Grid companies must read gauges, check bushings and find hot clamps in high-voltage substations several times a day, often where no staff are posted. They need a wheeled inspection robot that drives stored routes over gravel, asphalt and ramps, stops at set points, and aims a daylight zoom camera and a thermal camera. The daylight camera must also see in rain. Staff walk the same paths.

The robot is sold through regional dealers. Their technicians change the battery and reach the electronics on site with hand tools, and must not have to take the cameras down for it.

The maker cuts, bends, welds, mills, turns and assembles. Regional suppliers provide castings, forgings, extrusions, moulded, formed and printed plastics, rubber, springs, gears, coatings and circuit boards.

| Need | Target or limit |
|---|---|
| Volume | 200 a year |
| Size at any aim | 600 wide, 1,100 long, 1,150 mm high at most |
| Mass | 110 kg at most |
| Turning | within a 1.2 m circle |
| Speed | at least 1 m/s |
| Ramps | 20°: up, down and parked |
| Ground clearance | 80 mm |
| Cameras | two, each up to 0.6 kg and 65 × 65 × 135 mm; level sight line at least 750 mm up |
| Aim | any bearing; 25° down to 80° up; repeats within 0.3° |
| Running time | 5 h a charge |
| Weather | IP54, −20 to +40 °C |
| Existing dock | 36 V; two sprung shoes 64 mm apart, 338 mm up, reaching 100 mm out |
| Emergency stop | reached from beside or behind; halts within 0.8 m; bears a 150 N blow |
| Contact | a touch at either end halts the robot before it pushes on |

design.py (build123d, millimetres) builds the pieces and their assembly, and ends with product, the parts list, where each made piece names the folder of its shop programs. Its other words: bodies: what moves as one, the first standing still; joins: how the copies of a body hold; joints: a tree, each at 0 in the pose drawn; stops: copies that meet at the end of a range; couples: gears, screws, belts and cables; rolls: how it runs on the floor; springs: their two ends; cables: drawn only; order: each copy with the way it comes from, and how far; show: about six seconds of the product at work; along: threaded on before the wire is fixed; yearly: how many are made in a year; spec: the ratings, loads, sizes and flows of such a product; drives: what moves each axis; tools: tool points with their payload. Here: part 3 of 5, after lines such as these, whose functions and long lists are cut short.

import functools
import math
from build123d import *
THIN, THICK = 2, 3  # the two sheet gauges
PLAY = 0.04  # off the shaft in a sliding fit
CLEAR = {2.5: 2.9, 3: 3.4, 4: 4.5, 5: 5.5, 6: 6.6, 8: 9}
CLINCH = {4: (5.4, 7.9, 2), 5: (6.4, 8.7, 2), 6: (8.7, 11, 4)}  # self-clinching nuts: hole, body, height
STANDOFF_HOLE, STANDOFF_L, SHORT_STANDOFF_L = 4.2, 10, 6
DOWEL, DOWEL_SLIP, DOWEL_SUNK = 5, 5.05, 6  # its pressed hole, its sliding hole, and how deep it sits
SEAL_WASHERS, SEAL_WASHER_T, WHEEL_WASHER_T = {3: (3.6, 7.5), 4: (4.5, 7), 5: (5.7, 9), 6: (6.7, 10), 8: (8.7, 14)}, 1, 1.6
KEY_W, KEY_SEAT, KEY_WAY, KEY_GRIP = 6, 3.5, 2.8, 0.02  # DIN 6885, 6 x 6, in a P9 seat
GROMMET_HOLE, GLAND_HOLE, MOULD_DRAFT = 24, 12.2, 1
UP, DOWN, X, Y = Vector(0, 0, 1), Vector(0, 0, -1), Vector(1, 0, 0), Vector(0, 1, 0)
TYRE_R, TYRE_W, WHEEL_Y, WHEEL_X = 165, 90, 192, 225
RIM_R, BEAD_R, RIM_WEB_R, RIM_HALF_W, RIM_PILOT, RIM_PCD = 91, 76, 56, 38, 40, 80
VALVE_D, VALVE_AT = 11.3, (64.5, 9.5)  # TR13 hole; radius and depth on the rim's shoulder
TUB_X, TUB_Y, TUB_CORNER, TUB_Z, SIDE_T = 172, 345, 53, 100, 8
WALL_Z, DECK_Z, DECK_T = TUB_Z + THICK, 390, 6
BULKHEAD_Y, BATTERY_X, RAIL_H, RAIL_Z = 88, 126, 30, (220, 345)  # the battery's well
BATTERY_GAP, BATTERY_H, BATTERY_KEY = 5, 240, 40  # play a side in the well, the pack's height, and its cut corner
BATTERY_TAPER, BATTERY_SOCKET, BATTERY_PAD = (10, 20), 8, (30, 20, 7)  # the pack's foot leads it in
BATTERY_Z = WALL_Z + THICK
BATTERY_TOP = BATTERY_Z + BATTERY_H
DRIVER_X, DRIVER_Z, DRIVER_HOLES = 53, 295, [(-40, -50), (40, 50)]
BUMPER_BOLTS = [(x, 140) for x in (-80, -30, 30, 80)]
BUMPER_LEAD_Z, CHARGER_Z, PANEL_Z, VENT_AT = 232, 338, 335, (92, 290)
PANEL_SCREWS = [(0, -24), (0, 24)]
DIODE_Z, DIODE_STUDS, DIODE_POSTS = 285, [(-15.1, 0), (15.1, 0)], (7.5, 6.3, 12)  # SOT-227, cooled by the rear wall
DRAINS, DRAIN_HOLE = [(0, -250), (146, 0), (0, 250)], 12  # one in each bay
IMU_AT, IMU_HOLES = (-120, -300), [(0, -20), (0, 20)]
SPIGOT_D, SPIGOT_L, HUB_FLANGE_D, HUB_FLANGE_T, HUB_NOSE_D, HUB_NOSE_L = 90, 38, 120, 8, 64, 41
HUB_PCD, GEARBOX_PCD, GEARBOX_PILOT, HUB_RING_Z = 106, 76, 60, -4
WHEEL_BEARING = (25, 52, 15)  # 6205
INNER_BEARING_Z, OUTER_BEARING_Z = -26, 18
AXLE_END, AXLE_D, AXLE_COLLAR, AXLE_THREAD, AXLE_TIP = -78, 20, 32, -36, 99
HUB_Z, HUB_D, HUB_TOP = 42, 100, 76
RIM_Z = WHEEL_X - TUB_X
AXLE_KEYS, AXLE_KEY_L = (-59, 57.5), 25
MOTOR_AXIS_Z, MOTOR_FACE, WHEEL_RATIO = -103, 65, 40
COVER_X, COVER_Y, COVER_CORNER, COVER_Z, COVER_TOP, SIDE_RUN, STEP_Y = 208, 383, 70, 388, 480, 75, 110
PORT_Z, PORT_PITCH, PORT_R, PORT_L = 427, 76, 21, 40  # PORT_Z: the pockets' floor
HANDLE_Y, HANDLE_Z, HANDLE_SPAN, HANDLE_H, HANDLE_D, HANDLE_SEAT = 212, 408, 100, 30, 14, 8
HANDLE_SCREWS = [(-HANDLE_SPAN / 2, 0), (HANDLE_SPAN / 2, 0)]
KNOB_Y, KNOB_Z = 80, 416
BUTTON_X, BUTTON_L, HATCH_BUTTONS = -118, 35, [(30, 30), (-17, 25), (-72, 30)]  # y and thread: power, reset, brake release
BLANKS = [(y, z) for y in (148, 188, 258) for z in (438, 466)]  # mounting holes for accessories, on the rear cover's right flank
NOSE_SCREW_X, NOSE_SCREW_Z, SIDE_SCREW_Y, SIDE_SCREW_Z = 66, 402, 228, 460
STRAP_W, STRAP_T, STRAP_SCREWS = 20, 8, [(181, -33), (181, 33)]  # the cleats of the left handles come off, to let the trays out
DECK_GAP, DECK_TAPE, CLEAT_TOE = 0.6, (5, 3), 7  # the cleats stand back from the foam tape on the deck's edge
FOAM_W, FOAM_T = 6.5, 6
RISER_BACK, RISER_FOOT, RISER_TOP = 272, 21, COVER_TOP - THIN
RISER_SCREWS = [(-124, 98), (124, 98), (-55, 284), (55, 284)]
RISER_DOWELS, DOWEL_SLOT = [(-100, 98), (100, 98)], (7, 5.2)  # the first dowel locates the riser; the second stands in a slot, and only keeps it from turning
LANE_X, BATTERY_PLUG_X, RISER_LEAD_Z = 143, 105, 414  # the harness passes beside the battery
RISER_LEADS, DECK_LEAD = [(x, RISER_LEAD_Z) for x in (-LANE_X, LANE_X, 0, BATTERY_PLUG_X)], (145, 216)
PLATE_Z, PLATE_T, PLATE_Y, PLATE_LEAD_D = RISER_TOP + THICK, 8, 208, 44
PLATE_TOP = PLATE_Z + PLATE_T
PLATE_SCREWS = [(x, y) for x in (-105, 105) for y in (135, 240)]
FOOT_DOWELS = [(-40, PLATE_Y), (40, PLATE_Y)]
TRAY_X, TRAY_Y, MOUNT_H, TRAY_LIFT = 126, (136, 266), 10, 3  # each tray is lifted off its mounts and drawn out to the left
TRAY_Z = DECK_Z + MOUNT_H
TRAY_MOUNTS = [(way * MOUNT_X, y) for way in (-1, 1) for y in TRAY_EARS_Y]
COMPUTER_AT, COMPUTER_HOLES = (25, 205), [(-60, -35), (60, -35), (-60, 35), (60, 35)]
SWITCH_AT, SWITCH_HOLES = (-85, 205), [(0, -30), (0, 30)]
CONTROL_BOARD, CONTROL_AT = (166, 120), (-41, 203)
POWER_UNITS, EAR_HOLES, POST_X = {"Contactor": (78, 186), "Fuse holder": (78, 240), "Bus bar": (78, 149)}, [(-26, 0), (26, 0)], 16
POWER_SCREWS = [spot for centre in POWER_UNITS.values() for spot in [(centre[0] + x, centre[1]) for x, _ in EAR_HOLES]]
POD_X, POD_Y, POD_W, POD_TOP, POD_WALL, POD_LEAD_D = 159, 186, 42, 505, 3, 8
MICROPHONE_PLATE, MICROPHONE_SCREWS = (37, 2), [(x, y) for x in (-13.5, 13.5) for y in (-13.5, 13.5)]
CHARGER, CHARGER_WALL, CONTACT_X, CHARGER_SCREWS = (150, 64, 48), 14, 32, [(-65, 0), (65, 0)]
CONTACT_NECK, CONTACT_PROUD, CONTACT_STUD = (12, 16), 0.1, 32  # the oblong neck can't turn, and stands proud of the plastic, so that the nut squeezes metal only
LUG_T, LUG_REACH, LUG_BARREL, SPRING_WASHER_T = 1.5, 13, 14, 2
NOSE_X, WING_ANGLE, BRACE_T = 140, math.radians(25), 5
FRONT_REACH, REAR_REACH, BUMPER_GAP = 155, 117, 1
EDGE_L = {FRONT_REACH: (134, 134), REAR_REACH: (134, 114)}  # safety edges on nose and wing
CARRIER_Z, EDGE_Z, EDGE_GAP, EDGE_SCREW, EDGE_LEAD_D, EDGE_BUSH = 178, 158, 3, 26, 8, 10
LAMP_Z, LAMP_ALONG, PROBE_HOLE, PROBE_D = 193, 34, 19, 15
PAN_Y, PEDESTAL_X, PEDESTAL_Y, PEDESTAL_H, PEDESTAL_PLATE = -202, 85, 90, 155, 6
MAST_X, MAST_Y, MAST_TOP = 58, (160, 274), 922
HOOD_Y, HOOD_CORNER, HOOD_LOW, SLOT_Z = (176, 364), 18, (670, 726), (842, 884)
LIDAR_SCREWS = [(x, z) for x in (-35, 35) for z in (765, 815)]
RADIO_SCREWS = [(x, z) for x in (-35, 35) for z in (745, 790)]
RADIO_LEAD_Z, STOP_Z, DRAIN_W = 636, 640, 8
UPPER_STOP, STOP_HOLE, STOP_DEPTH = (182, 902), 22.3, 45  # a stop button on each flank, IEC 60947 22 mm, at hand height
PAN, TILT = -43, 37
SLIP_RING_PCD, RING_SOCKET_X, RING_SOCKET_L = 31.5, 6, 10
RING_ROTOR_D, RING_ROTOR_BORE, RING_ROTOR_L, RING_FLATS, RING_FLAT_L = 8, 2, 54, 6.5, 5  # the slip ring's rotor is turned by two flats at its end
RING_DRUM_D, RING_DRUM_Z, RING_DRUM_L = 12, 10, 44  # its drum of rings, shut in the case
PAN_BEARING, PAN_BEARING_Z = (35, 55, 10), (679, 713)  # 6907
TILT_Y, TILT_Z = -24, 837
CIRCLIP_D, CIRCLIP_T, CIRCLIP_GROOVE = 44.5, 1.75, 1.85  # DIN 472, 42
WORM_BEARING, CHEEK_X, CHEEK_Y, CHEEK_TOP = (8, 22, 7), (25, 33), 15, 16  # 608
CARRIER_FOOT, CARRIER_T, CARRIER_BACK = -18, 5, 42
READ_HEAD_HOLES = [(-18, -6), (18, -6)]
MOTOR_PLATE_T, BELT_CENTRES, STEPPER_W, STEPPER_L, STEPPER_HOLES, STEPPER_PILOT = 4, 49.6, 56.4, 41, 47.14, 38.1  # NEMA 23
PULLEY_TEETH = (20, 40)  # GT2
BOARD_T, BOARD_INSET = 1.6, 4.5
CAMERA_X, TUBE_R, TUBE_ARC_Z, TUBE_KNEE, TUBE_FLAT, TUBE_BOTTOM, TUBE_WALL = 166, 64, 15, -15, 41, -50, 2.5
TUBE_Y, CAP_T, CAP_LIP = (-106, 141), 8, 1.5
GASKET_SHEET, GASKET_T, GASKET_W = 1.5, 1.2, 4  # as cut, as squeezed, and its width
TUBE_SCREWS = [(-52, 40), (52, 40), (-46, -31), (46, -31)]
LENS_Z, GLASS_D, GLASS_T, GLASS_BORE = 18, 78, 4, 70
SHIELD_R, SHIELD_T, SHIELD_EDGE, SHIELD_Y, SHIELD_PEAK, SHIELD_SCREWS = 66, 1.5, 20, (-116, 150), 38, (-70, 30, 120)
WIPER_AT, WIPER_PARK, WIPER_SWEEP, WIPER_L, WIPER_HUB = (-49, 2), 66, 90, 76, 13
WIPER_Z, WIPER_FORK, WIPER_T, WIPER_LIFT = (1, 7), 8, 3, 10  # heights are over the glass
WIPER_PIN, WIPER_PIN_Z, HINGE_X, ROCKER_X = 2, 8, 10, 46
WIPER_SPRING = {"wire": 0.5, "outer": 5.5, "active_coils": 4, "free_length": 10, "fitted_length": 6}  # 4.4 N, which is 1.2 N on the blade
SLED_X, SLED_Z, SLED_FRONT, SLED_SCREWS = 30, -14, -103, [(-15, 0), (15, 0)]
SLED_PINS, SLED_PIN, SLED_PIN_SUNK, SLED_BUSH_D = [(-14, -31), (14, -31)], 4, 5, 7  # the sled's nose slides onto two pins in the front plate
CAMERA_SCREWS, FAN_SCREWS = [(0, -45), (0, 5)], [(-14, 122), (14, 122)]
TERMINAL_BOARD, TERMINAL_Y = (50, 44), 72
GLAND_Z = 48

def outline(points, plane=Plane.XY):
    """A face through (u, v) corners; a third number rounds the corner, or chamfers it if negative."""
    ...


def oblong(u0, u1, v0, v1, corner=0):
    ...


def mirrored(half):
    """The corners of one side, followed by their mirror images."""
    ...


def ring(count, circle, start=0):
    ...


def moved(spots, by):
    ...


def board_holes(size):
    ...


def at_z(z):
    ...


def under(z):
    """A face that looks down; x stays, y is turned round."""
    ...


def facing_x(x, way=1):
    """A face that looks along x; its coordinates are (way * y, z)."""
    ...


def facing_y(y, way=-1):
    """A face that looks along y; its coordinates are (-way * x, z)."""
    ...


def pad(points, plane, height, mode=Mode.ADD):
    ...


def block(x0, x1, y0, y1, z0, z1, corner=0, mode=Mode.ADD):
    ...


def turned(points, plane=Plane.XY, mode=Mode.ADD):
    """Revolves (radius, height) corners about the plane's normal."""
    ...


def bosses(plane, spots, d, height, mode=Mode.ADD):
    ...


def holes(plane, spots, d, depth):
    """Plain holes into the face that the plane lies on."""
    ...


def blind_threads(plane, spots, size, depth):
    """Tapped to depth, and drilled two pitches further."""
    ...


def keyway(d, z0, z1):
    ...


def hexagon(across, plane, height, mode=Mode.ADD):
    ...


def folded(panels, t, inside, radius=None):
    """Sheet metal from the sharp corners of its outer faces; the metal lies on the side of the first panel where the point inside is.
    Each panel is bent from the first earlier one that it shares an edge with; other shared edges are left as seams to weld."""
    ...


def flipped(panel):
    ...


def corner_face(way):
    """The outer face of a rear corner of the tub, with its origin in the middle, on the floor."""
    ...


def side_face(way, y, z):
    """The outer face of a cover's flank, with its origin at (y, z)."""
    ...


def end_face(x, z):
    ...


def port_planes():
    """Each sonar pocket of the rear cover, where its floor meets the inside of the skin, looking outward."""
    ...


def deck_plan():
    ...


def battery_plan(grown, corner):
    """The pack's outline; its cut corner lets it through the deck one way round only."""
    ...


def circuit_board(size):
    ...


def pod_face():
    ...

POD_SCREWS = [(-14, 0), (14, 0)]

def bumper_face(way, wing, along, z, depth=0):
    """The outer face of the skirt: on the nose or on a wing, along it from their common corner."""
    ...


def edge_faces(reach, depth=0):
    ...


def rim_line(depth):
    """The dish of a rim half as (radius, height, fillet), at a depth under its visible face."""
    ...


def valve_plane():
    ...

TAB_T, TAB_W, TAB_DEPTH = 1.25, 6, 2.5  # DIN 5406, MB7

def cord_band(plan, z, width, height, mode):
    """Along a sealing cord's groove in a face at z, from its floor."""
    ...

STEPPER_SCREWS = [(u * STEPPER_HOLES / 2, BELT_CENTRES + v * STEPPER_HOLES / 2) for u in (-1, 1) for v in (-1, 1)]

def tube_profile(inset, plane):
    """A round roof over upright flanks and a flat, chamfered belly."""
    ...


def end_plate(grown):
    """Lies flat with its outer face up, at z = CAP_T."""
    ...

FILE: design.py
def make_rear_cap():
    with BuildPart() as cap:
        face = end_plate(CAP_LIP)
        blind_threads(under(0), SLED_SCREWS, 3, 5)
        holes(face, [(0, GLAND_Z)], 12, CAP_T)  # gland or breather
    return cap.part


def make_tube_gasket():
    with BuildPart() as gasket:
        extrude(tube_profile(0, Plane.XY), GASKET_SHEET, dir=(0, 0, 1))
        extrude(tube_profile(GASKET_W, Plane.XY), GASKET_SHEET, dir=(0, 0, 1), mode=Mode.SUBTRACT)
        bosses(Plane.XY, TUBE_SCREWS, 11, GASKET_SHEET)
        holes(at_z(GASKET_SHEET), TUBE_SCREWS, CLEAR[4], GASKET_SHEET)
    return gasket.part


def make_sun_shield():
    front, back = SHIELD_Y
    crown, edge = SHIELD_R + SHIELD_T, math.asin((SHIELD_EDGE - TUBE_ARC_Z) / SHIELD_R)
    with BuildPart() as shield:
        turned(oblong(SHIELD_R, crown, -back, SHIELD_PEAK - front), Plane((0, 0, TUBE_ARC_Z), (0, 0, -1), (0, -1, 0)))
        rise = TUBE_ARC_Z + 100 * math.tan(edge)
        pad([(0, TUBE_ARC_Z), (100, rise), (100, 100), (-100, 100), (-100, rise)], facing_y(back), 400, Mode.INTERSECT)
        with BuildSketch(facing_x(-100), mode=Mode.PRIVATE) as peak:
            with Locations((front, TUBE_ARC_Z + crown + 1)):
                Ellipse(SHIELD_PEAK - 0.1, crown + TUBE_ARC_Z - SHIELD_EDGE + 3)
            with Locations((front, 0)):
                Rectangle(400, 400, align=(Align.MIN, Align.CENTER))
        extrude(peak.sketch, 200, dir=(1, 0, 0), mode=Mode.INTERSECT)
        holes(at_z(TUBE_ARC_Z + crown), [(0, y) for y in SHIELD_SCREWS], CLEAR[4], 3)
    return shield.part


SLED_BACK = TUBE_Y[1] + GASKET_T


def make_camera_sled():
    with BuildPart() as sled:
        floor = TUBE_BOTTOM + TUBE_WALL
        leg = [(SLED_X, y, z) for y, z, _ in oblong(SLED_FRONT + 10, SLED_BACK - 12, floor, SLED_Z)]
        nose = [(x, SLED_FRONT, z) for x, z, _ in oblong(4 - SLED_X, SLED_X - 4, floor + 7, SLED_Z)]
        back = [(x, SLED_BACK - THIN, z) for x, z, _ in oblong(4 - SLED_X, SLED_X - 4, SLED_Z, 10)]
        folded([[(x, y, SLED_Z) for x, y, _ in oblong(-SLED_X, SLED_X, SLED_FRONT, SLED_BACK - THIN)], leg, flipped(leg), back, nose], THIN, (0, 0, floor))
        holes(facing_y(SLED_FRONT), SLED_PINS, SLED_BUSH_D, THIN)
        holes(facing_y(SLED_BACK, 1), SLED_SCREWS, CLEAR[3], THIN)
        holes(at_z(SLED_Z), CAMERA_SCREWS, CLEAR[4], THIN)
        holes(at_z(SLED_Z), FAN_SCREWS, CLEAR[3], THIN)
        holes(at_z(SLED_Z), moved(board_holes(TERMINAL_BOARD), (0, TERMINAL_Y)), STANDOFF_HOLE, THIN)
    return sled.part


def make_terminal_board():
    return circuit_board(TERMINAL_BOARD)


SPRING_TOP, WIPER_SHAFT_TOP = WIPER_Z[1] + WIPER_SPRING["fitted_length"], WIPER_Z[1] + 2


def make_wiper_hub():
    """On the motor's shaft, with a fork toward +x; z = 0 is the glass."""
    (low, seat), half, gap = WIPER_Z, WIPER_FORK / 2, WIPER_T / 2 + 0.1
    start, end, top = HINGE_X - 3.5, HINGE_X + 3.5, WIPER_PIN_Z + 3.5
    with BuildPart() as hub:
        bosses(at_z(low), [(0, 0)], WIPER_HUB, seat - low)
        block(0, end, -half, half, low, seat)
        fillet([e for e in hub.edges().filter_by(Axis.Z) if 0 < e.center().X < start and abs(e.center().Y) > 1], 1.5)
        block(start, end, -half, half, seat, top)
        block(start - gap, end + gap + 1, -gap, gap, low, top, gap, Mode.SUBTRACT)
        holes(at_z(seat), [(0, 0)], 4, seat)
        holes(facing_y(-half), [(HINGE_X, WIPER_PIN_Z)], WIPER_PIN, WIPER_FORK)
        holes(facing_x(-WIPER_HUB / 2, -1), [(0, (low + seat) / 2)], 3, WIPER_HUB / 2)
    return hub.part


def make_wiper_arm():
    """Hinged in the hub's fork. The spring pushes its tail up, and so the blade down; the nib guides the spring and stops on the shaft."""
    nib, back, low = SPRING_TOP - 2, SPRING_TOP + 3, WIPER_PIN_Z - 3
    side = facing_y(WIPER_T / 2)
    with BuildPart() as arm:
        pad([(-4, SPRING_TOP), (-1.5, SPRING_TOP), (-1.5, nib), (1.5, nib), (1.5, SPRING_TOP), (HINGE_X - 3, SPRING_TOP, 1), (HINGE_X - 3, low, 2), (HINGE_X + 3, low, 2), (HINGE_X + 5, low + 5, 2),
             (ROCKER_X - 3, low + 0.5, 3), (ROCKER_X + 3, low + 0.5, 2), (ROCKER_X + 3, low + 5.5, 2), (HINGE_X + 2, back, 6), (-4, back, 1.5)], side, WIPER_T)
        holes(side.offset(WIPER_T), [(HINGE_X, WIPER_PIN_Z)], WIPER_PIN + 0.05, WIPER_T)
        holes(side.offset(WIPER_T), [(ROCKER_X, WIPER_PIN_Z)], WIPER_PIN, WIPER_T)
    return arm.part


def make_wiper_spring():
    outer = WIPER_SPRING["outer"]
    return make_ring(outer - 2 * WIPER_SPRING["wire"], outer, WIPER_SPRING["fitted_length"])


# ---------------------------------------------------------------- bought parts, to their catalogue sizes

def make_screw(standard, d, length):
    """The origin is under the head (on top of a countersunk head or a set screw), the shank toward -z."""
    r = d / 2
    shank = [(0, -length), (r, -length, -0.1 * d)]
    with BuildPart() as screw:
        if standard == "ISO4762":
            top, head = d, {3: 5.5, 4: 7, 5: 8.5, 6: 10}[d] / 2
            turned(shank + [(r, 0), (head, 0), (head, top, -0.08 * d), (0, top)])
        elif standard == "ISO7380":
            top, head = 0.55 * d, {3: 5.7, 4: 7.6, 5: 9.5, 6: 10.5}[d] / 2
            turned(shank + [(r, 0), (head, 0), (head, 0.15 * top), (0.78 * head, 0.68 * top), (0.42 * head, top), (0, top)])
        elif standard == "ISO10642":
            top = 0
            turned(shank + [(r, -0.62 * d), (1.12 * d, 0), (0, 0)])
        elif standard == "ISO4017":
            across, top = 13, 5.3
            turned(shank + [(r, 0), (0, 0)])
            hexagon(across, Plane.XY, top)
        elif standard == "TAPPING":
            turned([(0, -length), (r, d - length), (r, 0), (0.94 * d, 0), (0.94 * d, 0.8 * d, 0.3 * d), (0, 0.8 * d)])
        else:
            top = 0
            turned(shank + [(r, 0), (0, 0)])
        if standard.startswith("ISO") and standard != "ISO4017":
            hexagon({"ISO4762": 0.8, "ISO4026": 0.5}.get(standard, 0.62) * d, at_z(top - 0.4 * d), d, Mode.SUBTRACT)
    return screw.part


def revolved(*profiles):
    with BuildPart() as part:
        for points in profiles:
            turned(points)
    return part.part


def make_ring(bore, outside, height):
    return revolved(oblong(bore / 2, outside / 2, 0, height))


def make_nut(d, across, height, collar=0):
    with BuildPart() as nut:
        hexagon(across, Plane.XY, height)
        turned([(0, 0), (0.47 * across, 0), (0.47 * across, height + collar, collar / 3), (0, height + collar)])
        holes(at_z(height + collar), [(0, 0)], d, height + collar)
    return nut.part


def make_slotted_nut(d, outside, height):
    """DIN 981; its narrow face is at z = 0."""
    with BuildPart() as nut:
        turned([(d / 2, 0), (outside / 2 - 3, 0), (outside / 2, 2), (outside / 2, height), (d / 2, height)])
        with PolarLocations(outside / 2, 4):
            Box(4, 5, 3 * height, mode=Mode.SUBTRACT)
    return nut.part


def make_tab_washer():
    """One of its outer tabs is bent into a slot of the nut; they are drawn flat, as a plain rim"""
    bore = PAN_BEARING[0]
    with BuildPart() as washer:
        turned(oblong(bore / 2 + 0.05, 28.5, 0, TAB_T))
        block(-bore / 2 - 1, TAB_DEPTH - 0.2 - bore / 2, 0.1 - TAB_W / 2, TAB_W / 2 - 0.1, 0, TAB_T)
    return washer.part


def make_circlip():
    r = CIRCLIP_D / 2
    eyes = [(r - 3) * Vector(math.cos(a), math.sin(a)) for a in (math.radians(-22), math.radians(22))]
    with BuildPart() as clip:
        turned(oblong(r - 4.1, r, 0, CIRCLIP_T))
        pad([(0, 0), *(tuple(eye * 1.5)[:2] for eye in eyes)], Plane.XY, CIRCLIP_T, Mode.SUBTRACT)
        bosses(Plane.XY, [tuple(eye)[:2] for eye in eyes], 5.4, CIRCLIP_T)
        holes(at_z(CIRCLIP_T), [tuple(eye)[:2] for eye in eyes], 2.5, CIRCLIP_T)
    return clip.part


LOCK_SCREW_L, LOCK_SCREW_TIP = 16, 1.5


def make_cone_screw():
    """ISO 4027, M6; the origin is on its top."""
    with BuildPart() as screw:
        turned([(0, -LOCK_SCREW_L), (LOCK_SCREW_TIP / 2, -LOCK_SCREW_L), (3, 3 - LOCK_SCREW_TIP / 2 - LOCK_SCREW_L), (3, 0), (0, 0)])
        hexagon(3, at_z(-3.5), 3.5, Mode.SUBTRACT)
    return screw.part


def make_clinch_nut(size):
    hole, body, height = CLINCH[size]
    return revolved([(size / 2, -0.9), (hole / 2, -0.9), (hole / 2, 0), (body / 2, 0), (body / 2, height), (size / 2, height)])


def make_dowel(d, length):
    lead_in = min(0.4, d / 10)
    return revolved([(0, 0), (d / 2, 0, -lead_in), (d / 2, length, -lead_in), (0, length)])


def make_key(length):
    """Stands along z, its underside at x = 0."""
    with BuildPart() as key:
        pad(oblong(-KEY_W / 2, KEY_W / 2, -length / 2, length / 2, KEY_W / 2), facing_x(0), KEY_W)
    return key.part


def make_inner_ring(sizes, split_d):
    return make_ring(sizes[0], split_d, sizes[2])


def make_outer_ring(sizes, split_d):
    return revolved([(split_d / 2 + 0.05, 0.3), (sizes[1] / 2 - 3, 0.3), (sizes[1] / 2 - 3, 0), (sizes[1] / 2, 0, -0.3),
                     (sizes[1] / 2, sizes[2], -0.3), (sizes[1] / 2 - 3, sizes[2]), (sizes[1] / 2 - 3, sizes[2] - 0.3), (split_d / 2 + 0.05, sizes[2] - 0.3)])


def make_lip_seal(bore, outside):
    r, big = bore / 2, outside / 2 + 0.1  # with the interference of its rubber case
    return revolved([(big, 0), (big, 7, -0.4), (r + 0.6, 7), (r, 2.5), (r, 1.5), (r + 2, 1.5), (r + 2, 5.5), (big - 1.5, 5.5), (big - 1.5, 0)])


def make_o_ring(r0, r1, z0, z1):
    """With its free section."""
    return revolved(oblong(r0, r1, z0, z1, 0.45 * min(r1 - r0, z1 - z0)))


def make_sealing_cord(plan, z):
    with BuildPart() as cord:
        cord_band(plan, z, 2, 2, Mode.ADD)
        fillet([e for z in (0, -1) for e in cord.faces().sort_by(Axis.Z)[z].edges()], 0.9)
    return cord.part


def make_deck_seal():
    width, height = DECK_TAPE
    edge = outline(deck_plan(), at_z(DECK_Z)).outer_wire()
    with BuildPart() as tape:
        extrude(Face(edge, [edge.offset_2d(-width)]), height, dir=UP)
    return tape.part


def make_grommet(bore, hole=GROMMET_HOLE, t=THICK):
    r = hole / 2
    return revolved([(bore / 2, 1.5), (r + 2, 1.5, 0.7), (r + 2, 0), (r, 0), (r, -t), (r + 1, -t), (r - 1, -t - 1.5), (bore / 2, -t - 1.5)])


def make_drain_valve():
    """A duckbill, which lets water out and none in; its flat lips are drawn as a cone"""
    r = DRAIN_HOLE / 2
    return revolved([(r - 2, 0.8), (r + 2, 0.8, -0.5), (r + 2, 0), (r, 0), (r, -THICK), (r + 1, -THICK), (r - 1, -THICK - 1.5), (1, -11), (0, -11), (0, -10), (r - 2, -THICK)])


def make_cable_lug():
    """Its palm on z = 0, its barrel bent up beside the nut."""
    with BuildPart() as lug:
        bosses(Plane.XY, [(0, 0)], 16, LUG_T)
        block(-3, 3, 0, LUG_REACH, 0, LUG_T)
        bosses(Plane.XY, [(0, LUG_REACH)], 6.5, LUG_BARREL)
        holes(at_z(LUG_T), [(0, 0)], 8.4, LUG_T)
    return lug.part


def make_diode_module():
    x, y, top = DIODE_POSTS
    with BuildPart() as module:
        block(-19, 19, -12.5, 12.5, 0, 2, 5)
        block(-10.5, 10.5, -12.5, 12.5, 2, top - 3, 1)
        bosses(at_z(top - 3), [(u, v) for u in (-x, x) for v in (-y, y)], 6, 3)
        holes(at_z(2), DIODE_STUDS, CLEAR[4], 2)
    return module.part


def make_cable_entry(spots):
    """A split sealing insert with a hole for each cable."""
    r = PLATE_LEAD_D / 2
    with BuildPart() as entry:
        turned([(0, 2), (r + 2.5, 2, 1), (r + 2.5, 0), (r + 0.5, 0), (r + 0.5, -PLATE_T, -1), (0, -PLATE_T)])
        for x, y, d in spots:
            holes(at_z(2), [(x, y)], d, PLATE_T + 2)
    return entry.part


def make_gland():
    with BuildPart() as gland:
        turned([(3, -8), (6, -8), (6, 5.5), (8.3, 5.5), (8.3, 22, 3), (3, 22)])
        hexagon(15, Plane.XY, 3.5)
        holes(at_z(22), [(0, 0)], 6, 30)
    return gland.part


def make_breather():
    with BuildPart() as plug:
        turned([(0, -8), (6, -8), (6, 0), (7.5, 0), (7.5, 7, 2), (0, 7)])
        hexagon(16, Plane.XY, 3)
    return plug.part


def make_tyre():
    """Ribbed, with its tube; about z = 0."""
    half, crown = TYRE_W / 2, lambda z: TYRE_R - 9 * (z / 34) ** 2
    *_, heel, lip = rim_line(THICK)
    bead = [(heel[0] - 2, heel[1] - 0.9, heel[2]), lip[:2]]  # 2 under the rim's seat
    wall = [(lip[0] + 2, lip[1] + 1), (126, half + 2, 60), (crown(40) + 2, 40, 14)]
    tread = [p for z in (26, 13) for p in [(crown(z + 1.5), z + 1.5), (crown(z) - 4, z + 1), (crown(z) - 4, z - 1), (crown(z - 1.5), z - 1.5)]]
    side = bead + wall + tread + [(TYRE_R, 8), (TYRE_R, 1.5), (TYRE_R - 4, 1)]
    room = [(BEAD_R + 3, 22, 3), (126, half - 4, 40), (TYRE_R - 14, 30, 16)]
    with BuildPart() as tyre:
        turned(side + [(p[0], -p[1], *p[2:]) for p in reversed(side)])
        turned(room + [(p[0], -p[1], *p[2:]) for p in reversed(room)], mode=Mode.SUBTRACT)
    return tyre.part


def make_valve():
    stem = VALVE_D / 2 + 0.1
    return revolved([(0, -THICK), (stem, -THICK), (stem, 4), (3.8, 20), (4.6, 20), (4.6, 34, 1.5), (0, 34)])


def motor_plane():
    """The gearbox's input flange, in the frame of its hub unit."""
    return Plane((0, MOTOR_FACE, MOTOR_AXIS_Z), (1, 0, 0), (0, 1, 0))


def make_gearbox_case():
    face = motor_plane()
    with BuildPart() as case:
        turned([(0, 3 - SPIGOT_L), ((GEARBOX_PILOT - PLAY) / 2, 3 - SPIGOT_L, -0.5), ((GEARBOX_PILOT - PLAY) / 2, -SPIGOT_L), (44, -SPIGOT_L, -1), (44, -68, -1), (0, -68)])
        block(-35, 35, -35, 35, MOTOR_AXIS_Z - 35, -68, 5)
        bosses(face.offset(-30), [(0, 0)], 58, 18)
        pad(oblong(-31, 31, -31, 31, 4), face.offset(-12), 12)
        holes(at_z(0), [(0, 0)], 32.2, 116)
        holes(at_z(-54), [(0, 0)], 56.2, 10)
        holes(face, [(0, 0)], 24.2, MOTOR_FACE)
        holes(face.offset(-37.9), [(0, 0)], 28.2, 6.2)
        holes(face, [(0, 0)], 50, 4)
        holes(face, ring(4, 70, 45), 5, 12)
        holes(at_z(-SPIGOT_L), ring(4, GEARBOX_PCD, 45), 6, 14)
    return case.part


def make_gearbox_output():
    with BuildPart() as shaft:
        turned([(0, -115.9), (16, -115.9), (16, -63.9), (28, -63.9), (28, -54.1), (16, -54.1), (16, 1 - SPIGOT_L), (AXLE_D / 2, 1 - SPIGOT_L, -0.5), (AXLE_D / 2, AXLE_END - 4), (0, AXLE_END - 4)])
        keyway(AXLE_D, AXLE_END - 4, 0)
    return shaft.part


def make_gearbox_input():
    """The keyed hollow pinion shaft, in the frame of the motor's flange."""
    with BuildPart() as shaft:
        turned([(0, -48.5), (12, -48.5), (12, -44), (14, -44), (14, -38), (12, -38), (12, -5), (7, -5, -0.5), (7, -31), (0, -31)])
        block(0, 9.3, -2.5, 2.5, -31, -5, mode=Mode.SUBTRACT)
    return shaft.part


def make_motor_case():
    with BuildPart() as case:
        pad(oblong(-30, 30, -30, 30, 4), Plane.XY, 8)
        pad(oblong(-30, 30, -30, 30, -17.5), at_z(8), 120)
        turned([(0, 128), (28, 128), (28, 152, 3), (0, 152)])  # the encoder's cap, over the brake
        bosses(at_z(-3), [(0, 0)], 50 - PLAY, 3)
        block(28, 40, -11, 11, 84, 106, 2)  # sockets
        holes(at_z(8), ring(4, 70, 45), CLEAR[5], 8)
        turned([(0, -3), (7.05, -3), (7.05, 14), (15.2, 14), (15.2, 90.1), (0, 90.1)], mode=Mode.SUBTRACT)
    return case.part


def make_motor_rotor():
    with BuildPart() as rotor:
        turned([(0, -30), (7, -30, -0.5), (7, 14.1), (15, 14.1), (15, 90), (0, 90)])
        pad(oblong(-2.5, 2.5, -28, -8, 2.5), facing_x(4), 5)  # its key
    return rotor.part


def finned_box(width, depth, height, fins, fixing, size):
    """A unit's case: ribs on top, tapped holes in its base."""
    with BuildPart() as case:
        block(-width / 2, width / 2, -depth / 2, depth / 2, 0, height, 3)
        if fins:
            with Locations((0, 0, height)), GridLocations((width - 12) / fins, 1, fins, 1):
                Box((width - 12) / fins / 2, depth, 10, mode=Mode.SUBTRACT)
        holes(under(0), [(u, -v) for u, v in fixing], size, 10)
    return case.part


def make_battery():
    inset, rise = BATTERY_TAPER
    with BuildPart() as pack:
        loft([outline(battery_plan(-inset, 4), at_z(BATTERY_Z)), outline(battery_plan(0, 4 + inset), at_z(BATTERY_Z + rise))], ruled=True)
        pad(battery_plan(0, 4 + inset), at_z(BATTERY_Z + rise), BATTERY_H - rise)
        chamfer(pack.faces().sort_by(Axis.Z)[-1].edges(), 3)
        block(BATTERY_PLUG_X - 11, BATTERY_PLUG_X + 11, -10, 58, BATTERY_TOP, BATTERY_TOP + BATTERY_SOCKET, 3)  # its power, charge and data sockets
        for x in (-60, 60):  # sunk handles
            block(x - 28, x + 28, -50, 50, BATTERY_TOP - 32, BATTERY_TOP, 8, Mode.SUBTRACT)
            block(x - 6, x + 6, -50, 50, BATTERY_TOP - 8, BATTERY_TOP)
    return pack.part


def eared(width, depth, height, spots, size):
    """A unit's case on a foot with clearance holes."""
    with BuildPart() as case:
        block(-width / 2, width / 2, -depth / 2, depth / 2, 0, height, 3)
        x, y = (max(abs(p[k]) for p in spots) + 5 for k in (0, 1))
        block(-max(x, width / 2), max(x, width / 2), -max(y, depth / 2), max(y, depth / 2), 0, 3, 3)
        holes(at_z(3), spots, CLEAR[size], 3)
    return case.part


def terminal_unit(depth, height):
    """A contactor, fuse holder or bus bar, with two terminal posts."""
    with BuildPart() as unit:
        block(-32, 32, -depth / 2, depth / 2, 0, height, 6)
        bosses(at_z(height), [(-POST_X, 0), (POST_X, 0)], 10, 8)
        holes(under(0), EAR_HOLES, 4, 10)
    return unit.part


def make_rubber_mount():
    with BuildPart() as mount:
        turned([(0, -DECK_T), (2, -DECK_T, -0.4), (2, 0), (7.5, 0), (7.5, MOUNT_H), (0, MOUNT_H)])
        holes(at_z(MOUNT_H), [(0, 0)], 4, 7.5)
    return mount.part


def panel_unit(lever):
    """The main switch with its lever, or the charging socket with its cap."""
    with BuildPart() as unit:
        block(-20, 20, -30, 30, 0, 3, 6)
        turned([(0, -30), (15.5, -30), (15.5, 0), (17, 0), (17, 12, 2), (0, 12)])
        if lever:
            block(-4, 4, -17, 17, 12, 24, 3)
        holes(at_z(3), PANEL_SCREWS, CLEAR[4], 3)
    return unit.part


def make_handle():
    half, bend = HANDLE_SPAN / 2, 18
    with BuildPart() as handle:
        with BuildLine(Plane.XZ):
            FilletPolyline((-half, 0), (-half, HANDLE_H), (half, HANDLE_H), (half, 0), radius=bend)
        with BuildSketch(Plane((-half, 0, 0))):
            Circle(HANDLE_D / 2)
        sweep()
        bosses(Plane.XY, HANDLE_SCREWS, HANDLE_D + 4, 3)
        holes(at_z(HANDLE_SEAT), HANDLE_SCREWS, CLEAR[5], HANDLE_SEAT)
        bosses(at_z(HANDLE_SEAT), HANDLE_SCREWS, 9.5, HANDLE_H, Mode.SUBTRACT)
    return handle.part


def make_star_knob():
    with BuildPart() as knob:
        turned([(0, -14), (3, -14, -0.6), (3, 0), (8, 0), (8, 6), (18, 9), (18, 19, 3), (0, 19)])
        bosses(at_z(5), ring(7, 43), 12, 15, Mode.SUBTRACT)
    return knob.part


def make_probe_sleeve():
    bore, outside = PROBE_D / 2 - 0.25, PROBE_HOLE / 2 + 0.25  # both squeezed
    return revolved([(bore, 2), (12, 2, 1.2), (12, 0), (outside, 0), (outside, -6, -0.6), (bore, -6)])


def make_probe(dome):
    """A sonar probe, or with a dome a marker lamp."""
    return revolved([(0, -22), (PROBE_D / 2, -22, -1), (PROBE_D / 2, 2.4 + dome, max(dome, 0.5)), (0, 2.4 + dome)])


def make_safety_edge(length):
    with BuildPart() as edge:
        pad([(-11, 0), (11, 0), (11, 4), (8, 13, 6), (-8, 13, 6), (-11, 4)], facing_x(-length / 2), length)
        spots = [(-EDGE_SCREW, 0), (EDGE_SCREW, 0)]
        holes(at_z(13), spots, 8.5, 11)
        holes(at_z(2), spots, CLEAR[4], 2)
        bosses(under(0), [(0, 0)], EDGE_LEAD_D - 0.5, EDGE_BUSH)  # the bush of its leads
    return edge.part


def make_lidar():
    """Its back at y = 0, its scan window in the hood's slot."""
    low, high = SLOT_Z
    with BuildPart() as lidar:
        block(-51, 51, 0, 102, 750, low - 4, 8)
        block(-51, 51, 0, 16, low - 4, high + 18, 4)
        turned([(0, low - 4), (40, low - 4), (47, high), (49, high), (49, high + 18, 4), (0, high + 18)], Plane((0, 53, 0)))
        holes(facing_y(0), LIDAR_SCREWS, 5, 10)
    return lidar.part


def make_radio():
    front = MAST_Y[0]
    with BuildPart() as radio:
        pad(oblong(-55, 55, 660, 810, 8), facing_y(front - 10), 50)
        block(-58, 58, front - 62, front - 6, 804, 812, 4)
        block(-56.5, 56.5, front - 61.5, front - 8.5, 670, 674, 2)  # the rim of its socket cover
        pad(oblong(-40, 40, 616, 660, 5), facing_y(front), 50)
        bosses(facing_y(front), RADIO_SCREWS, 14, 10)
        holes(facing_y(front, 1), RADIO_SCREWS, 4, 10)
        holes(facing_y(front, 1), [(0, RADIO_LEAD_Z)], 30, 2)  # its sockets lie in here
    return radio.part


def make_antenna():
    return revolved([(0, -12), (4, -12, -0.6), (4, 0), (8, 0), (8, 9, -1.5), (4, 9), (4, 34), (1.5, 44), (1.5, 222), (2.5, 222), (2.5, 228, 2), (0, 228)])


def make_microphone():
    half, t = MICROPHONE_PLATE[0] / 2, MICROPHONE_PLATE[1]
    with BuildPart() as microphone:
        turned([(0, -12), (5, -12, -0.5), (5, 0), (12, 0), (12, 6, 3), (4, 8), (4, 28, 3), (0, 28)])
        block(-half, half, -half, half, 0, t, 3)
        holes(at_z(t), MICROPHONE_SCREWS, 3.8, t)
    return microphone.part


def make_stop_button():
    return revolved([(0, -STOP_DEPTH), (10, -STOP_DEPTH), (10, -16), (11, -16), (11, 0), (15, 0), (15, 8), (11, 8), (11, 16), (20, 16), (20, 28, 7), (0, 28)])


def make_push_button(d):
    """Flush in its bezel."""
    r = d / 2
    return revolved([(0, -BUTTON_L), (r - 1, -BUTTON_L), (r - 1, -14), (r, -14), (r, 0), (r + 2.5, 0), (r + 2.5, 2, -1.2), (r - 3, 2), (r - 3, 1), (r - 3.5, 1), (r - 3.5, 2), (0, 2)])

def make_slip_ring():
    """Its flange under z = 0, with a socket for the supply and one for Ethernet."""
    neck, room, floor, roof = RING_ROTOR_D / 2 + 0.05, RING_DRUM_D / 2 + 0.2, RING_DRUM_Z - 0.1, RING_DRUM_Z + RING_DRUM_L + 0.1
    with BuildPart() as stator:
        turned([(0, -2.5), (19, -2.5), (19, 0), (11, 0), (11, 58), (neck, 58), (neck, roof), (room, roof), (room, floor), (0, floor)])
        bosses(under(0), [(-RING_SOCKET_X, 0), (RING_SOCKET_X, 0)], 10, RING_SOCKET_L)
        holes(at_z(0), ring(3, SLIP_RING_PCD), CLEAR[3], 2.5)
    return stator.part


def make_slip_ring_rotor():
    bore, r, drum = RING_ROTOR_BORE / 2, RING_ROTOR_D / 2, RING_DRUM_D / 2
    with BuildPart() as rotor:
        turned([(bore, 0), (drum, 0), (drum, RING_DRUM_L), (r, RING_DRUM_L), (r, RING_ROTOR_L, -0.3), (bore, RING_ROTOR_L)])
        for way in (-1, 1):
            pad(oblong(-r, r, RING_ROTOR_L - RING_FLAT_L, RING_ROTOR_L), facing_x(way * RING_FLATS / 2, way), r, Mode.SUBTRACT)
    return rotor.part


def make_stepper_case():
    """Its face at z = 0, the shaft toward +z."""
    half, spots = STEPPER_W / 2, moved(STEPPER_SCREWS, (0, -BELT_CENTRES))
    with BuildPart() as case:
        block(-half, half, -half, half, -8, 0, 4)
        pad(oblong(-half, half, -half, half, -10), at_z(-STEPPER_L), STEPPER_L - 8)
        bosses(Plane.XY, [(0, 0)], STEPPER_PILOT, 1.6)
        holes(Plane.XY, spots, 4, 8)
        turned([(0, 2), (3.225, 2), (3.225, -10), (14.2, -10), (14.2, -31.1), (0, -31.1)], mode=Mode.SUBTRACT)
    return case.part


def make_stepper_rotor():
    with BuildPart() as rotor:
        turned([(0, -31), (14, -31), (14, -10.1), (3.175, -10.1), (3.175, 20.6, -0.4), (0, 20.6)])
        block(2.675, 4, -4, 4, 5, 21, mode=Mode.SUBTRACT)
    return rotor.part


def pulley_r(teeth):
    return teeth / math.pi - 0.25


def make_pulley(teeth, bore):
    """About the middle of its belt, the hub toward -z."""
    r = pulley_r(teeth)
    with BuildPart() as pulley:
        turned([(bore / 2, -10.5), (8, -10.5), (8, -4.5), (r + 1.9, -4.5), (r + 1.9, -3.5), (r, -3.5), (r, 3.5), (r + 1.9, 3.5), (r + 1.9, 4.5), (bore / 2, 4.5)])
        bosses(at_z(-3.5), ring(teeth, 2 * r - 0.3), 1.1, 7, Mode.SUBTRACT)
        holes(facing_x(8), [(0, -7.5)], 3, 8)
    return pulley.part


def make_belt():
    """Round the large pulley at the origin and the small one on +y."""
    small, large = (pulley_r(n) for n in PULLEY_TEETH)
    lean = math.asin((large - small) / BELT_CENTRES)

    def loop(out):
        a, b = (Vector(math.cos(lean), math.sin(lean)) * (r + out) + Vector(0, y) for r, y in ((large, 0), (small, BELT_CENTRES)))
        c, d = Vector(-b.X, b.Y), Vector(-a.X, a.Y)
        return Wire([Edge.make_line(a, b), Edge.make_three_point_arc(b, (0, BELT_CENTRES + small + out), c), Edge.make_line(c, d), Edge.make_three_point_arc(d, (0, -large - out), a)])

    with BuildPart() as belt:
        extrude(Face(loop(0.8), [loop(0)]), 3, both=True)  # without its teeth
    return belt.part


def make_read_head():
    floor = CARRIER_FOOT + CARRIER_T
    with BuildPart() as head:
        block(-22, 22, -CHEEK_Y, 4, floor, floor + BOARD_T, 2)
        block(-4, 4, 1 - CHEEK_Y, -9.5, floor, floor + 4.2)
        holes(at_z(floor + BOARD_T), READ_HEAD_HOLES, 3.2, BOARD_T)
    return head.part


def camera_module(width, front, lens):
    """A block camera on the sled, its lens toward -y."""
    with BuildPart() as camera:
        pad(oblong(-width / 2, width / 2, SLED_Z, 2 * LENS_Z - SLED_Z, 4), facing_y(28), 28 - front)
        turned([(0, 0), (lens / 2 - 2, 0), (lens / 2 - 2, 12), (lens / 2, 12), (lens / 2, 102 + front), (lens / 2 - 4, 102 + front), (lens / 2 - 7, 98 + front), (0, 100 + front)],
               Plane((0, front, LENS_Z), (1, 0, 0), (0, -1, 0)))
        holes(under(SLED_Z), [(x, -y) for x, y in CAMERA_SCREWS], 4, 8)
    return camera.part


def make_fan():
    y = FAN_SCREWS[0][1]
    with BuildPart() as fan:
        pad(oblong(-20, 20, SLED_Z, SLED_Z + 48, 3), facing_y(y + 6), 12)
        turned(oblong(8, 18.5, -6, 6), Plane((0, y, SLED_Z + 28), (1, 0, 0), (0, -1, 0)), Mode.SUBTRACT)
        with Locations(Plane((0, y, SLED_Z + 28), (1, 0, 0), (0, -1, 0))), PolarLocations(13, 7):
            Box(12, 7, 1, rotation=(35, 0, 0))
        holes(under(SLED_Z), [(x, -v) for x, v in FAN_SCREWS], 3, 7.5)
    return fan.part


def make_work_lamp():
    """On its saddle, which reaches back under one of the shield's screws."""
    roof, axis_z, screw_y = TUBE_ARC_Z + SHIELD_R + SHIELD_T, 114, SHIELD_SCREWS[1]
    with BuildPart() as lamp:
        turned([(0, -12), (20, -12, 4), (20, 104), (16.5, 104), (16.5, 94), (0, 96)], Plane((0, 0, axis_z), (1, 0, 0), (0, -1, 0)))
        block(-8, 8, -40, 8, roof - 1, axis_z - 18)
        block(-8, 8, 0, screw_y + 8, roof - 1, roof + 3, 3)
        bosses(facing_y(60), [(0, TUBE_ARC_Z)], 2 * (SHIELD_R + SHIELD_T), 120, Mode.SUBTRACT)
        holes(at_z(roof + 3), [(0, screw_y)], CLEAR[4], 5)
    return lamp.part


def make_wiper_motor():
    """Its shoulder at z = 0, its threaded nose toward +z."""
    return revolved([(0, -48), (9, -48, 1), (9, 0), (5, 0), (5, CAP_T, -0.5), (2.05, CAP_T), (2.05, -2), (3.1, -2), (3.1, -6.1), (0, -6.1)])


BLADE_H, BLADE_BACK, BLADE_L = 3.3, 1.2, 2 * (WIPER_L - ROCKER_X)


def make_wiper_shaft():
    with BuildPart() as shaft:
        turned([(0, -6), (3, -6), (3, -2.1), (2 - PLAY / 4, -2.1), (2 - PLAY / 4, CAP_T + WIPER_SHAFT_TOP), (0, CAP_T + WIPER_SHAFT_TOP)])
        block(-3, -1.5, -3, 3, CAP_T + 2, 30, mode=Mode.SUBTRACT)
    return shaft.part


def make_wiper_blade():
    """The rubber, with its thin lip on the glass."""
    with BuildPart() as blade:
        pad(mirrored([(0.3, 0), (0.3, 1.5), (1.5, 2), (1.5, BLADE_H)]), facing_x(WIPER_L - BLADE_L), BLADE_L)
    return blade.part


def make_blade_back():
    """Holds the rubber, and rocks on the arm's pin."""
    gap = WIPER_T / 2 + 0.1
    with BuildPart() as back:
        block(WIPER_L - BLADE_L, WIPER_L, -gap - 1, gap + 1, BLADE_H, BLADE_H + BLADE_BACK)
        for y in (-gap, gap + 1):
            pad([(ROCKER_X - 5, BLADE_H), (ROCKER_X + 5, BLADE_H), (ROCKER_X + 2.5, WIPER_PIN_Z + 3, 2), (ROCKER_X - 2.5, WIPER_PIN_Z + 3, 2)], facing_y(y), 1)
        holes(facing_y(-gap - 1), [(ROCKER_X, WIPER_PIN_Z)], WIPER_PIN + 0.1, 2 * gap + 2)
    return back.part


# ---------------------------------------------------------------- where each copy sits, and in what order it goes in

# Screws and plain nuts go in with medium threadlocker, which also seals the tapped through holes; it is not listed among the joins
places, bodies, joins, joints, couples, drives, stops, springs = {}, {"chassis": []}, [], [], [], [], [], []
HERE, TURNED = Location(), Rot(0, 0, 180)
HEAD = Pos(0, PAN_Y, 0) * Rot(0, 0, PAN)
CAMERAS = HEAD * Pos(0, TILT_Y, TILT_Z) * Rot(-TILT, 0, 0)


def on(frame, plane):
    return frame * plane.location


def point(frame, *xyz):
    return (frame * Pos(*xyz)).position


def heading(frame, way=UP):
    return point(frame, *way) - frame.position


def put(piece, place=HERE, body="chassis"):
    """Adds a copy, and gives its name."""
    places.setdefault(piece, []).append(place)
    name = f"{piece}-{len(places[piece])}"
    bodies.setdefault(body, []).append(name)
    return name


def joined(name, how, *others):
    joins.extend([name, other, how] for other in others)
    return name


def step(names, way=UP, travel=200):
    return {"put": [names] if isinstance(names, str) else names, "from": list(way), "travel": travel}


def route(names, *moves):
    return {"put": [names] if isinstance(names, str) else names, "path": [list(move) for move in moves]}


def group(name, steps, way=UP, travel=200):
    return [{"group": name, "steps": steps}, step("@" + name, way, travel)]


def fasten(piece, frame, spots=((0, 0),), body="chassis", travel=60):
    """Screws or nuts at spots on a face, put in along its normal."""
    return step([put(piece, frame * Pos(*spot), body) for spot in spots], heading(frame), travel)


def sealed(piece, frame, spots, body="chassis", travel=60):
    """Screws on bonded seal washers, where a clearance hole leads past a seal."""
    size = piece.split()[-1].split("x")[0]
    return [fasten(f"Seal washer {size}", frame, spots, body, travel), fasten(piece, frame * Pos(0, 0, SEAL_WASHER_T), spots, body, travel)]


def pressed(piece, frame, spots, host, body="chassis", way=1):
    return step([joined(put(piece, frame * Pos(*spot), body), "press", host) for spot in spots], heading(frame) * way, 40)


def bearing(kind, frame, shaft_body, housing_body, shaft=(), housing=()):
    """Both rings. The one whose seat is named is pressed; the other slides home, so that no fitting force goes through the balls."""
    inner, outer = put(f"Bearing {kind} inner", frame, shaft_body), put(f"Bearing {kind} outer", frame, housing_body)
    return [joined(inner, "press", *shaft), joined(outer, "press", *housing)]


def dowels(face, spots, host, body="chassis"):
    return pressed("Dowel 5x10", face * Pos(0, 0, -DOWEL_SUNK), spots, host, body)


def hinge(name, parent, child, frame, **more):
    joints.append({"name": name, "type": "hinge", "on": parent, "moves": child, "at": list(frame.position), "axis": list(heading(frame)), **more})


def build_tub():
    floor = put("Floor")
    sides = [joined(put("Side plate", facing_x(way * TUB_X, way).location), "weld", floor) for way in (-1, 1)]
    bulkheads = [joined(put("Bulkhead", end), "weld", floor, *sides) for end in (TURNED, HERE)]
    rails = [joined(put("Battery rail", Pos(way * (BATTERY_X + THICK / 2), 0, z)), "weld", *bulkheads) for way in (-1, 1) for z in RAIL_Z]
    walls = [joined(put(piece, end), "weld", floor, *sides) for piece, end in (("Front wall", TURNED), ("Rear wall", HERE))]
    deck = joined(put("Deck"), "weld", *sides, *walls)
    cleats = [joined(put("Hatch cleat", end * Pos(0, way * KNOB_Y)), "weld", deck) for end in (TURNED, HERE) for way in (-1, 1)]
    cleats += [joined(put("Cover cleat", end * Pos(way * NOSE_SCREW_X, 0)), "weld", deck) for end in (TURNED, HERE) for way in (-1, 1)]
    cleats += [joined(put("Handle cleat", TURNED * Pos(0, way * HANDLE_Y + y)), "weld", deck) for way in (-1, 1) for y, _ in HANDLE_SCREWS]
    steps = [step(floor), step(sides), step(bulkheads, UP, 300), step(rails[::2], UP, 300), step(rails[1::2])]
    for wall, end in zip(walls, (TURNED, HERE)):
        inside = on(end, facing_y(TUB_Y - THICK))
        nuts = [pressed("Clinch nut M6", inside, BUMPER_BOLTS, wall)]
        if end is HERE:
            nuts.append(pressed("Clinch nut M5", inside, moved(CHARGER_SCREWS, (0, CHARGER_Z)), wall))
            nuts.append(pressed("Stud M4x10", on(Pos(0, 0, DIODE_Z), facing_y(TUB_Y)), DIODE_STUDS, wall, way=-1))
            nuts += [pressed("Clinch nut M4", on(corner_face(way).location * Pos(0, PANEL_Z), under(-THICK)), PANEL_SCREWS, wall) for way in (-1, 1)]
        steps += group(wall[:-2].lower(), [step(wall), *nuts, step(joined(put("Wall rib", end), "weld", wall), heading(end, -Y))], UP, 300)
    steps += [step(deck), step(cleats), step(joined(put("Deck seal"), "glue", deck)),
              pressed("Dock grommet", facing_y(TUB_Y, 1).location, [(way * CONTACT_X, CHARGER_Z - LUG_REACH) for way in (-1, 1)], walls[1])]
    steps += [step(joined(put("Drain valve", Pos(*spot, WALL_Z)), "press", floor), UP, 30) for spot in DRAINS]
    seat = on(Pos(0, 0, DIODE_Z), facing_y(TUB_Y - THICK))
    steps += [route(put("Charging diodes", seat), Y * -120, UP * 200), route([put("Nut M4", seat * Pos(*spot, 2)) for spot in DIODE_STUDS], Y * -120, UP * 200)]
    for piece, end, spot in (("Gland", TURNED, (0, BUMPER_LEAD_Z)), ("Gland", HERE, (0, BUMPER_LEAD_Z)), ("Breather", HERE, VENT_AT)):
        face = on(end, facing_y(TUB_Y, 1)) * Pos(*spot)
        steps += [fasten(piece, face), route(put("Gland nut", on(face, under(-THICK))), heading(face) * -120, UP * 200)]
    for end in (TURNED, HERE):
        for way in (-1, 1):
            driver = put("Servo driver", on(end * Pos(way * DRIVER_X, 0, DRIVER_Z), facing_y(BULKHEAD_Y + THICK, 1)))
            steps += [route(driver, heading(end, Y) * 60, UP * 250),
                      fasten("Countersunk M3x10", on(end, facing_y(BULKHEAD_Y)), moved(DRIVER_HOLES, (way * DRIVER_X, DRIVER_Z)))]
    return steps


def build_drive(label, frame):
    """Gives the steps for hub unit, gearbox and motor, and those for the wheel."""
    wheel, rotor, out, spot = f"{label} wheel", f"{label} rotor", heading(frame), lambda z: frame * Pos(0, 0, z)
    housing, axle = put("Hub housing", frame), put("Axle", frame, wheel)
    keys = [joined(put("Key 6x6x25", frame * Pos(AXLE_D / 2 - KEY_SEAT, 0, z), wheel), "press", axle) for z in AXLE_KEYS]
    inner, outer = (bearing(6205, spot(z), wheel, "chassis", shaft=[axle]) for z in (INNER_BEARING_Z, OUTER_BEARING_Z))
    seal = joined(put("Lip seal 32x52", spot(HUB_NOSE_L - 7.5)), "press", housing)
    spindle = [step(axle), step(outer, -out, 140), step(put("Bearing spacer", spot(INNER_BEARING_Z + WHEEL_BEARING[2]), wheel), -out, 120)]
    hub_unit = [step(housing), *group(f"{label} axle", spindle, out), step(inner, -out, 100),
                step(put("Lock nut KM5", on(frame, under(INNER_BEARING_Z)), wheel), -out, 80), step(seal, out, 80), step(keys, heading(frame, X), 80),
                {"put": [put("Hub O-ring", spot(HUB_RING_Z))], "in_place": "opened"}]
    flange = on(frame, motor_plane())
    case, output, coupling = put("Gearbox case", frame), put("Gearbox output", frame, wheel), put("Gearbox input", flange, rotor)
    stator, shaft = put("Servo motor", flange), put("Servo rotor", flange, rotor)
    gear_motor = [step([case, output, coupling]), step([stator, shaft]), fasten("Cap screw M5x16", flange * Pos(0, 0, 8), ring(4, 70, 45), travel=160)]
    steps = [*group(f"{label} hub unit", hub_unit, out), fasten("Cap screw M6x16", spot(HUB_FLANGE_T), ring(6, HUB_PCD)),
             {"group": f"{label} gear motor", "steps": gear_motor}, route(f"@{label} gear motor", -out * 44, UP * 320),
             *sealed("Cap screw M6x55", spot(HUB_FLANGE_T), ring(4, GEARBOX_PCD, 45), travel=100)]
    halves = [put("Inner rim half", on(frame, under(RIM_Z)), wheel), put("Rim half", spot(RIM_Z), wheel)]
    joined(halves[1], "weld", halves[0])
    tyre = joined(put("Tyre", spot(RIM_Z), wheel), "press", *halves)
    valve = on(spot(RIM_Z), valve_plane())
    rim = [step(halves[0]), step(halves[1], out), {"put": [tyre], "in_place": "opened"},  # levered over the flange, by way of the well
           step(joined(put("Valve", valve, wheel), "press", halves[1]), heading(valve), 30)]  # it belongs to the tube, and comes through from inside
    fitting = [step(put("Wheel hub", frame, wheel), out), fasten("Washer M12", spot(HUB_TOP), body=wheel), fasten("Lock nut M12", spot(HUB_TOP + 6), body=wheel),
               *group(wheel, rim, out), fasten("Washer M8", spot(RIM_Z + THICK), ring(4, RIM_PCD, 45), wheel),
               fasten("Bolt M8x16", spot(RIM_Z + THICK + WHEEL_WASHER_T), ring(4, RIM_PCD, 45), wheel)]
    hinge(wheel, "chassis", wheel, Plane(frame.position, z_dir=X).location)
    hinge(rotor, "chassis", rotor, flange)
    couples.append({"follows": rotor, "drive": wheel, "ratio": WHEEL_RATIO, "between": [coupling, output], "unit": True})
    drives.append({"joint": wheel, "by": [stator, shaft], "rated": 32, "peak": 60, "speed": 450, "brake": True})  # at the driver's 10 A, and at its limit of 19 A
    return steps, fitting, [wheel, tyre]


def build_rear_panel():
    face = on(Pos(0, 0, CHARGER_Z), facing_y(TUB_Y, 1))
    contacts = [(-CONTACT_X, 0), (CONTACT_X, 0)]
    charger = [step(put("Charging block", face)), fasten("Dock contact", face * Pos(0, 0, CHARGER[2]), contacts)]
    level = CHARGER[2] - CHARGER_WALL - CONTACT_PROUD
    for piece, t in (("Cable lug", LUG_T), ("Washer M8", WHEEL_WASHER_T), ("Spring washer M8", SPRING_WASHER_T), ("Nut M8", 0)):
        charger.append(fasten(piece, on(face, under(level)), contacts))
        level -= t
    steps = [*group("charger", charger, Y), fasten("Cap screw M5x25", face * Pos(0, 0, 18), CHARGER_SCREWS)]
    for piece, way in (("Main switch", 1), ("Charging socket", -1)):
        panel = corner_face(way).location * Pos(0, PANEL_Z)
        steps += [fasten(piece, panel), fasten("Button screw M4x8", panel * Pos(0, 0, 3), PANEL_SCREWS)]
    return steps


def build_bumper(label, end, reach):
    frame = end * Pos(0, -TUB_Y - reach)
    carrier, skin = put(f"{label} carrier", frame), put(f"{label} bumper", frame)
    steps = [step(carrier), step(skin)]
    for face, length in zip(edge_faces(reach), 2 * EDGE_L[reach]):
        steps += [fasten(f"Safety edge {length}", on(frame, face)), fasten("Button screw M4x10", on(frame, face.offset(2)), [(-EDGE_SCREW, 0), (EDGE_SCREW, 0)])]
    for way in (-1, 1) if reach == FRONT_REACH else ():
        steps += probe("Marker lamp", on(frame, bumper_face(way, True, LAMP_ALONG, LAMP_Z)), skin)
    return [*group(f"{label} bumper".lower(), steps, heading(frame, -Y)), fasten("Cap screw M6x12", on(frame, facing_y(reach - BRACE_T)), BUMPER_BOLTS, travel=200)]


def probe(piece, frame, host):
    grommet = joined(put("Probe sleeve", frame), "press", host)
    return [step(grommet, heading(frame), 40), step(joined(put(piece, frame), "press", grommet), heading(frame), 60)]


def build_trays():
    """They are drawers: each goes in and out with its units on it, while riser, head and mast stay in place."""
    top, below = at_z(TRAY_Z + THIN), under(TRAY_Z)
    from_below = lambda spots: [(x, -y) for x, y in spots]
    front = [step(put("Computer tray", TURNED)), fasten("Computer", on(TURNED, top), [COMPUTER_AT]), fasten("Ethernet switch", on(TURNED, top), [SWITCH_AT]),
             fasten("Button screw M4x8", on(TURNED, below), from_below(moved(COMPUTER_HOLES, COMPUTER_AT) + moved(SWITCH_HOLES, SWITCH_AT)))]
    plate = put("Power tray")
    rear = [step(plate), *mount_board("Control board", Pos(*CONTROL_AT, TRAY_Z), CONTROL_BOARD, plate, "chassis"),
            *(fasten(piece, top.location, [spot]) for piece, spot in POWER_UNITS.items()), fasten("Button screw M4x8", below.location, from_below(POWER_SCREWS))]
    steps = [fasten("Inertial unit", Pos(*IMU_AT, DECK_Z)), fasten("Button screw M4x8", Pos(*IMU_AT, DECK_Z + 3), IMU_HOLES)]
    for name, end, way, content in (("computer tray", TURNED, -1, front), ("power tray", HERE, 1, rear)):
        steps += [fasten("Rubber mount", on(end, at_z(DECK_Z)), TRAY_MOUNTS), {"group": name, "steps": content}, route("@" + name, UP * TRAY_LIFT, X * 400),
                  fasten("Button screw M4x8", on(end, top), TRAY_MOUNTS)]
        seat = Pos(0, way * HANDLE_Y)
        strap = put("Cleat strap", seat)
        cleats = [joined(put("Handle cleat", seat * Pos(0, y)), "weld", strap) for y, _ in HANDLE_SCREWS]
        steps += [*group(f"{name} cleats", [step(strap), step(cleats)], X, 60), fasten("Cap screw M6x16", on(seat, at_z(DECK_Z + STRAP_T)), STRAP_SCREWS)]
    return steps


def mount_board(piece, far_face, size, host, body, height=STANDOFF_L):
    """A board on standoffs, which are pressed in from the sheet's far face."""
    return [pressed(f"Standoff M3x{height}", far_face, board_holes(size), host, body, -1), fasten(piece, far_face * Pos(0, 0, height), body=body),
            fasten("Button screw M3x6", far_face * Pos(0, 0, height + BOARD_T), board_holes(size), body)]


def build_riser(label, end):
    riser, plate, top = put("Riser", end), put("Top plate", end), on(end, at_z(PLATE_TOP))
    flanks = [end * Pos(0, STEP_Y + THICK + FOAM_T / 2) * side for side in (HERE, TURNED)]
    support = [step(riser), pressed("Clinch nut M5", on(end, under(RISER_TOP - THICK)), [(x, -y) for x, y in PLATE_SCREWS], riser),
               *(pressed("Clinch nut M4", on(on(end, side_face(way, SIDE_SCREW_Y, SIDE_SCREW_Z)), under(-THIN - THICK)), [(0, 0)], riser) for way in (-1, 1)),
               pressed("Grommet", on(end, facing_y(STEP_Y)), RISER_LEADS, riser),
               step([joined(put("Flank seal", flank), "glue", riser) for flank in flanks], heading(end, Y), 40)]
    return [dowels(on(end, at_z(DECK_Z)), RISER_DOWELS, "Deck-1"), *group(f"{label} riser".lower(), support), fasten("Cap screw M5x10", on(end, at_z(DECK_Z + THICK)), RISER_SCREWS, travel=120),
            step(joined(put("Hatch seal", end), "glue", riser)), step(put("Plate spacer", end)), step(joined(put("Plate seal", end), "glue", riser)),
            step(plate), fasten("Countersunk M5x16", top, PLATE_SCREWS), pressed(f"{label} cable entry", top, [(0, PLATE_Y)], plate), dowels(top, FOOT_DOWELS, plate)]


def build_cover(label, end):
    """It goes on and off with pedestal and mast in place."""
    skin = put(f"{label} cover", end)
    shell, ports = [step(skin)], [on(end, port) for port in port_planes()]
    pockets = [joined(put("Sonar pocket", port), "weld", skin) for port in ports]
    shell.append(step(pockets, DOWN, 80))
    for pocket, port in zip(pockets, ports):
        holder = joined(put("Sonar holder", port), "glue", pocket)
        shell += [route(holder, -heading(port) * 28, DOWN * 80), step(joined(put("Sonar", port * Pos(0, PORT_R / 2, -25)), "glue", holder), heading(port), 80)]
    if end is HERE:
        pod, seat, top = put("Microphone pod"), pod_face().location, Pos(POD_X, POD_Y, POD_TOP)
        shell += [pressed("Pod grommet", seat, [(0, 0)], skin), fasten("Pod gasket", seat * Pos(0, 0, (GASKET_T - GASKET_SHEET) / 2)), step(pod, heading(seat), 60),
                  fasten("Seal washer M4", on(seat, under(-THIN)), POD_SCREWS, travel=40), fasten("Tapping screw 3.5x13", on(seat, under(-THIN - SEAL_WASHER_T)), POD_SCREWS, travel=40),
                  step(joined(put("Microphone", top), "glue", pod)), fasten("Tapping screw 3.5x9.5", top * Pos(0, 0, MICROPHONE_PLATE[1]), MICROPHONE_SCREWS)]
        shell += [part for y, z in BLANKS for part in sealed("Cover screw M3x3", side_face(-1, y, z).location, [(0, 0)])]
    steps = group(f"{label} cover".lower(), shell, heading(end, Y), 300)
    for way in (-1, 1):
        face = on(end, side_face(way, HANDLE_Y, HANDLE_Z))
        foot = face * Pos(0, 0, SEAL_WASHER_T)
        for place in (side_face(way, SIDE_SCREW_Y, SIDE_SCREW_Z), end_face(way * NOSE_SCREW_X, NOSE_SCREW_Z)):
            steps += sealed("Cover screw M4x8", on(end, place), [(0, 0)])
        steps += [fasten("Seal washer M8", face, HANDLE_SCREWS), fasten("Handle", foot, travel=40), *sealed("Cap screw M5x20", foot * Pos(0, 0, HANDLE_SEAT), HANDLE_SCREWS)]
    return steps
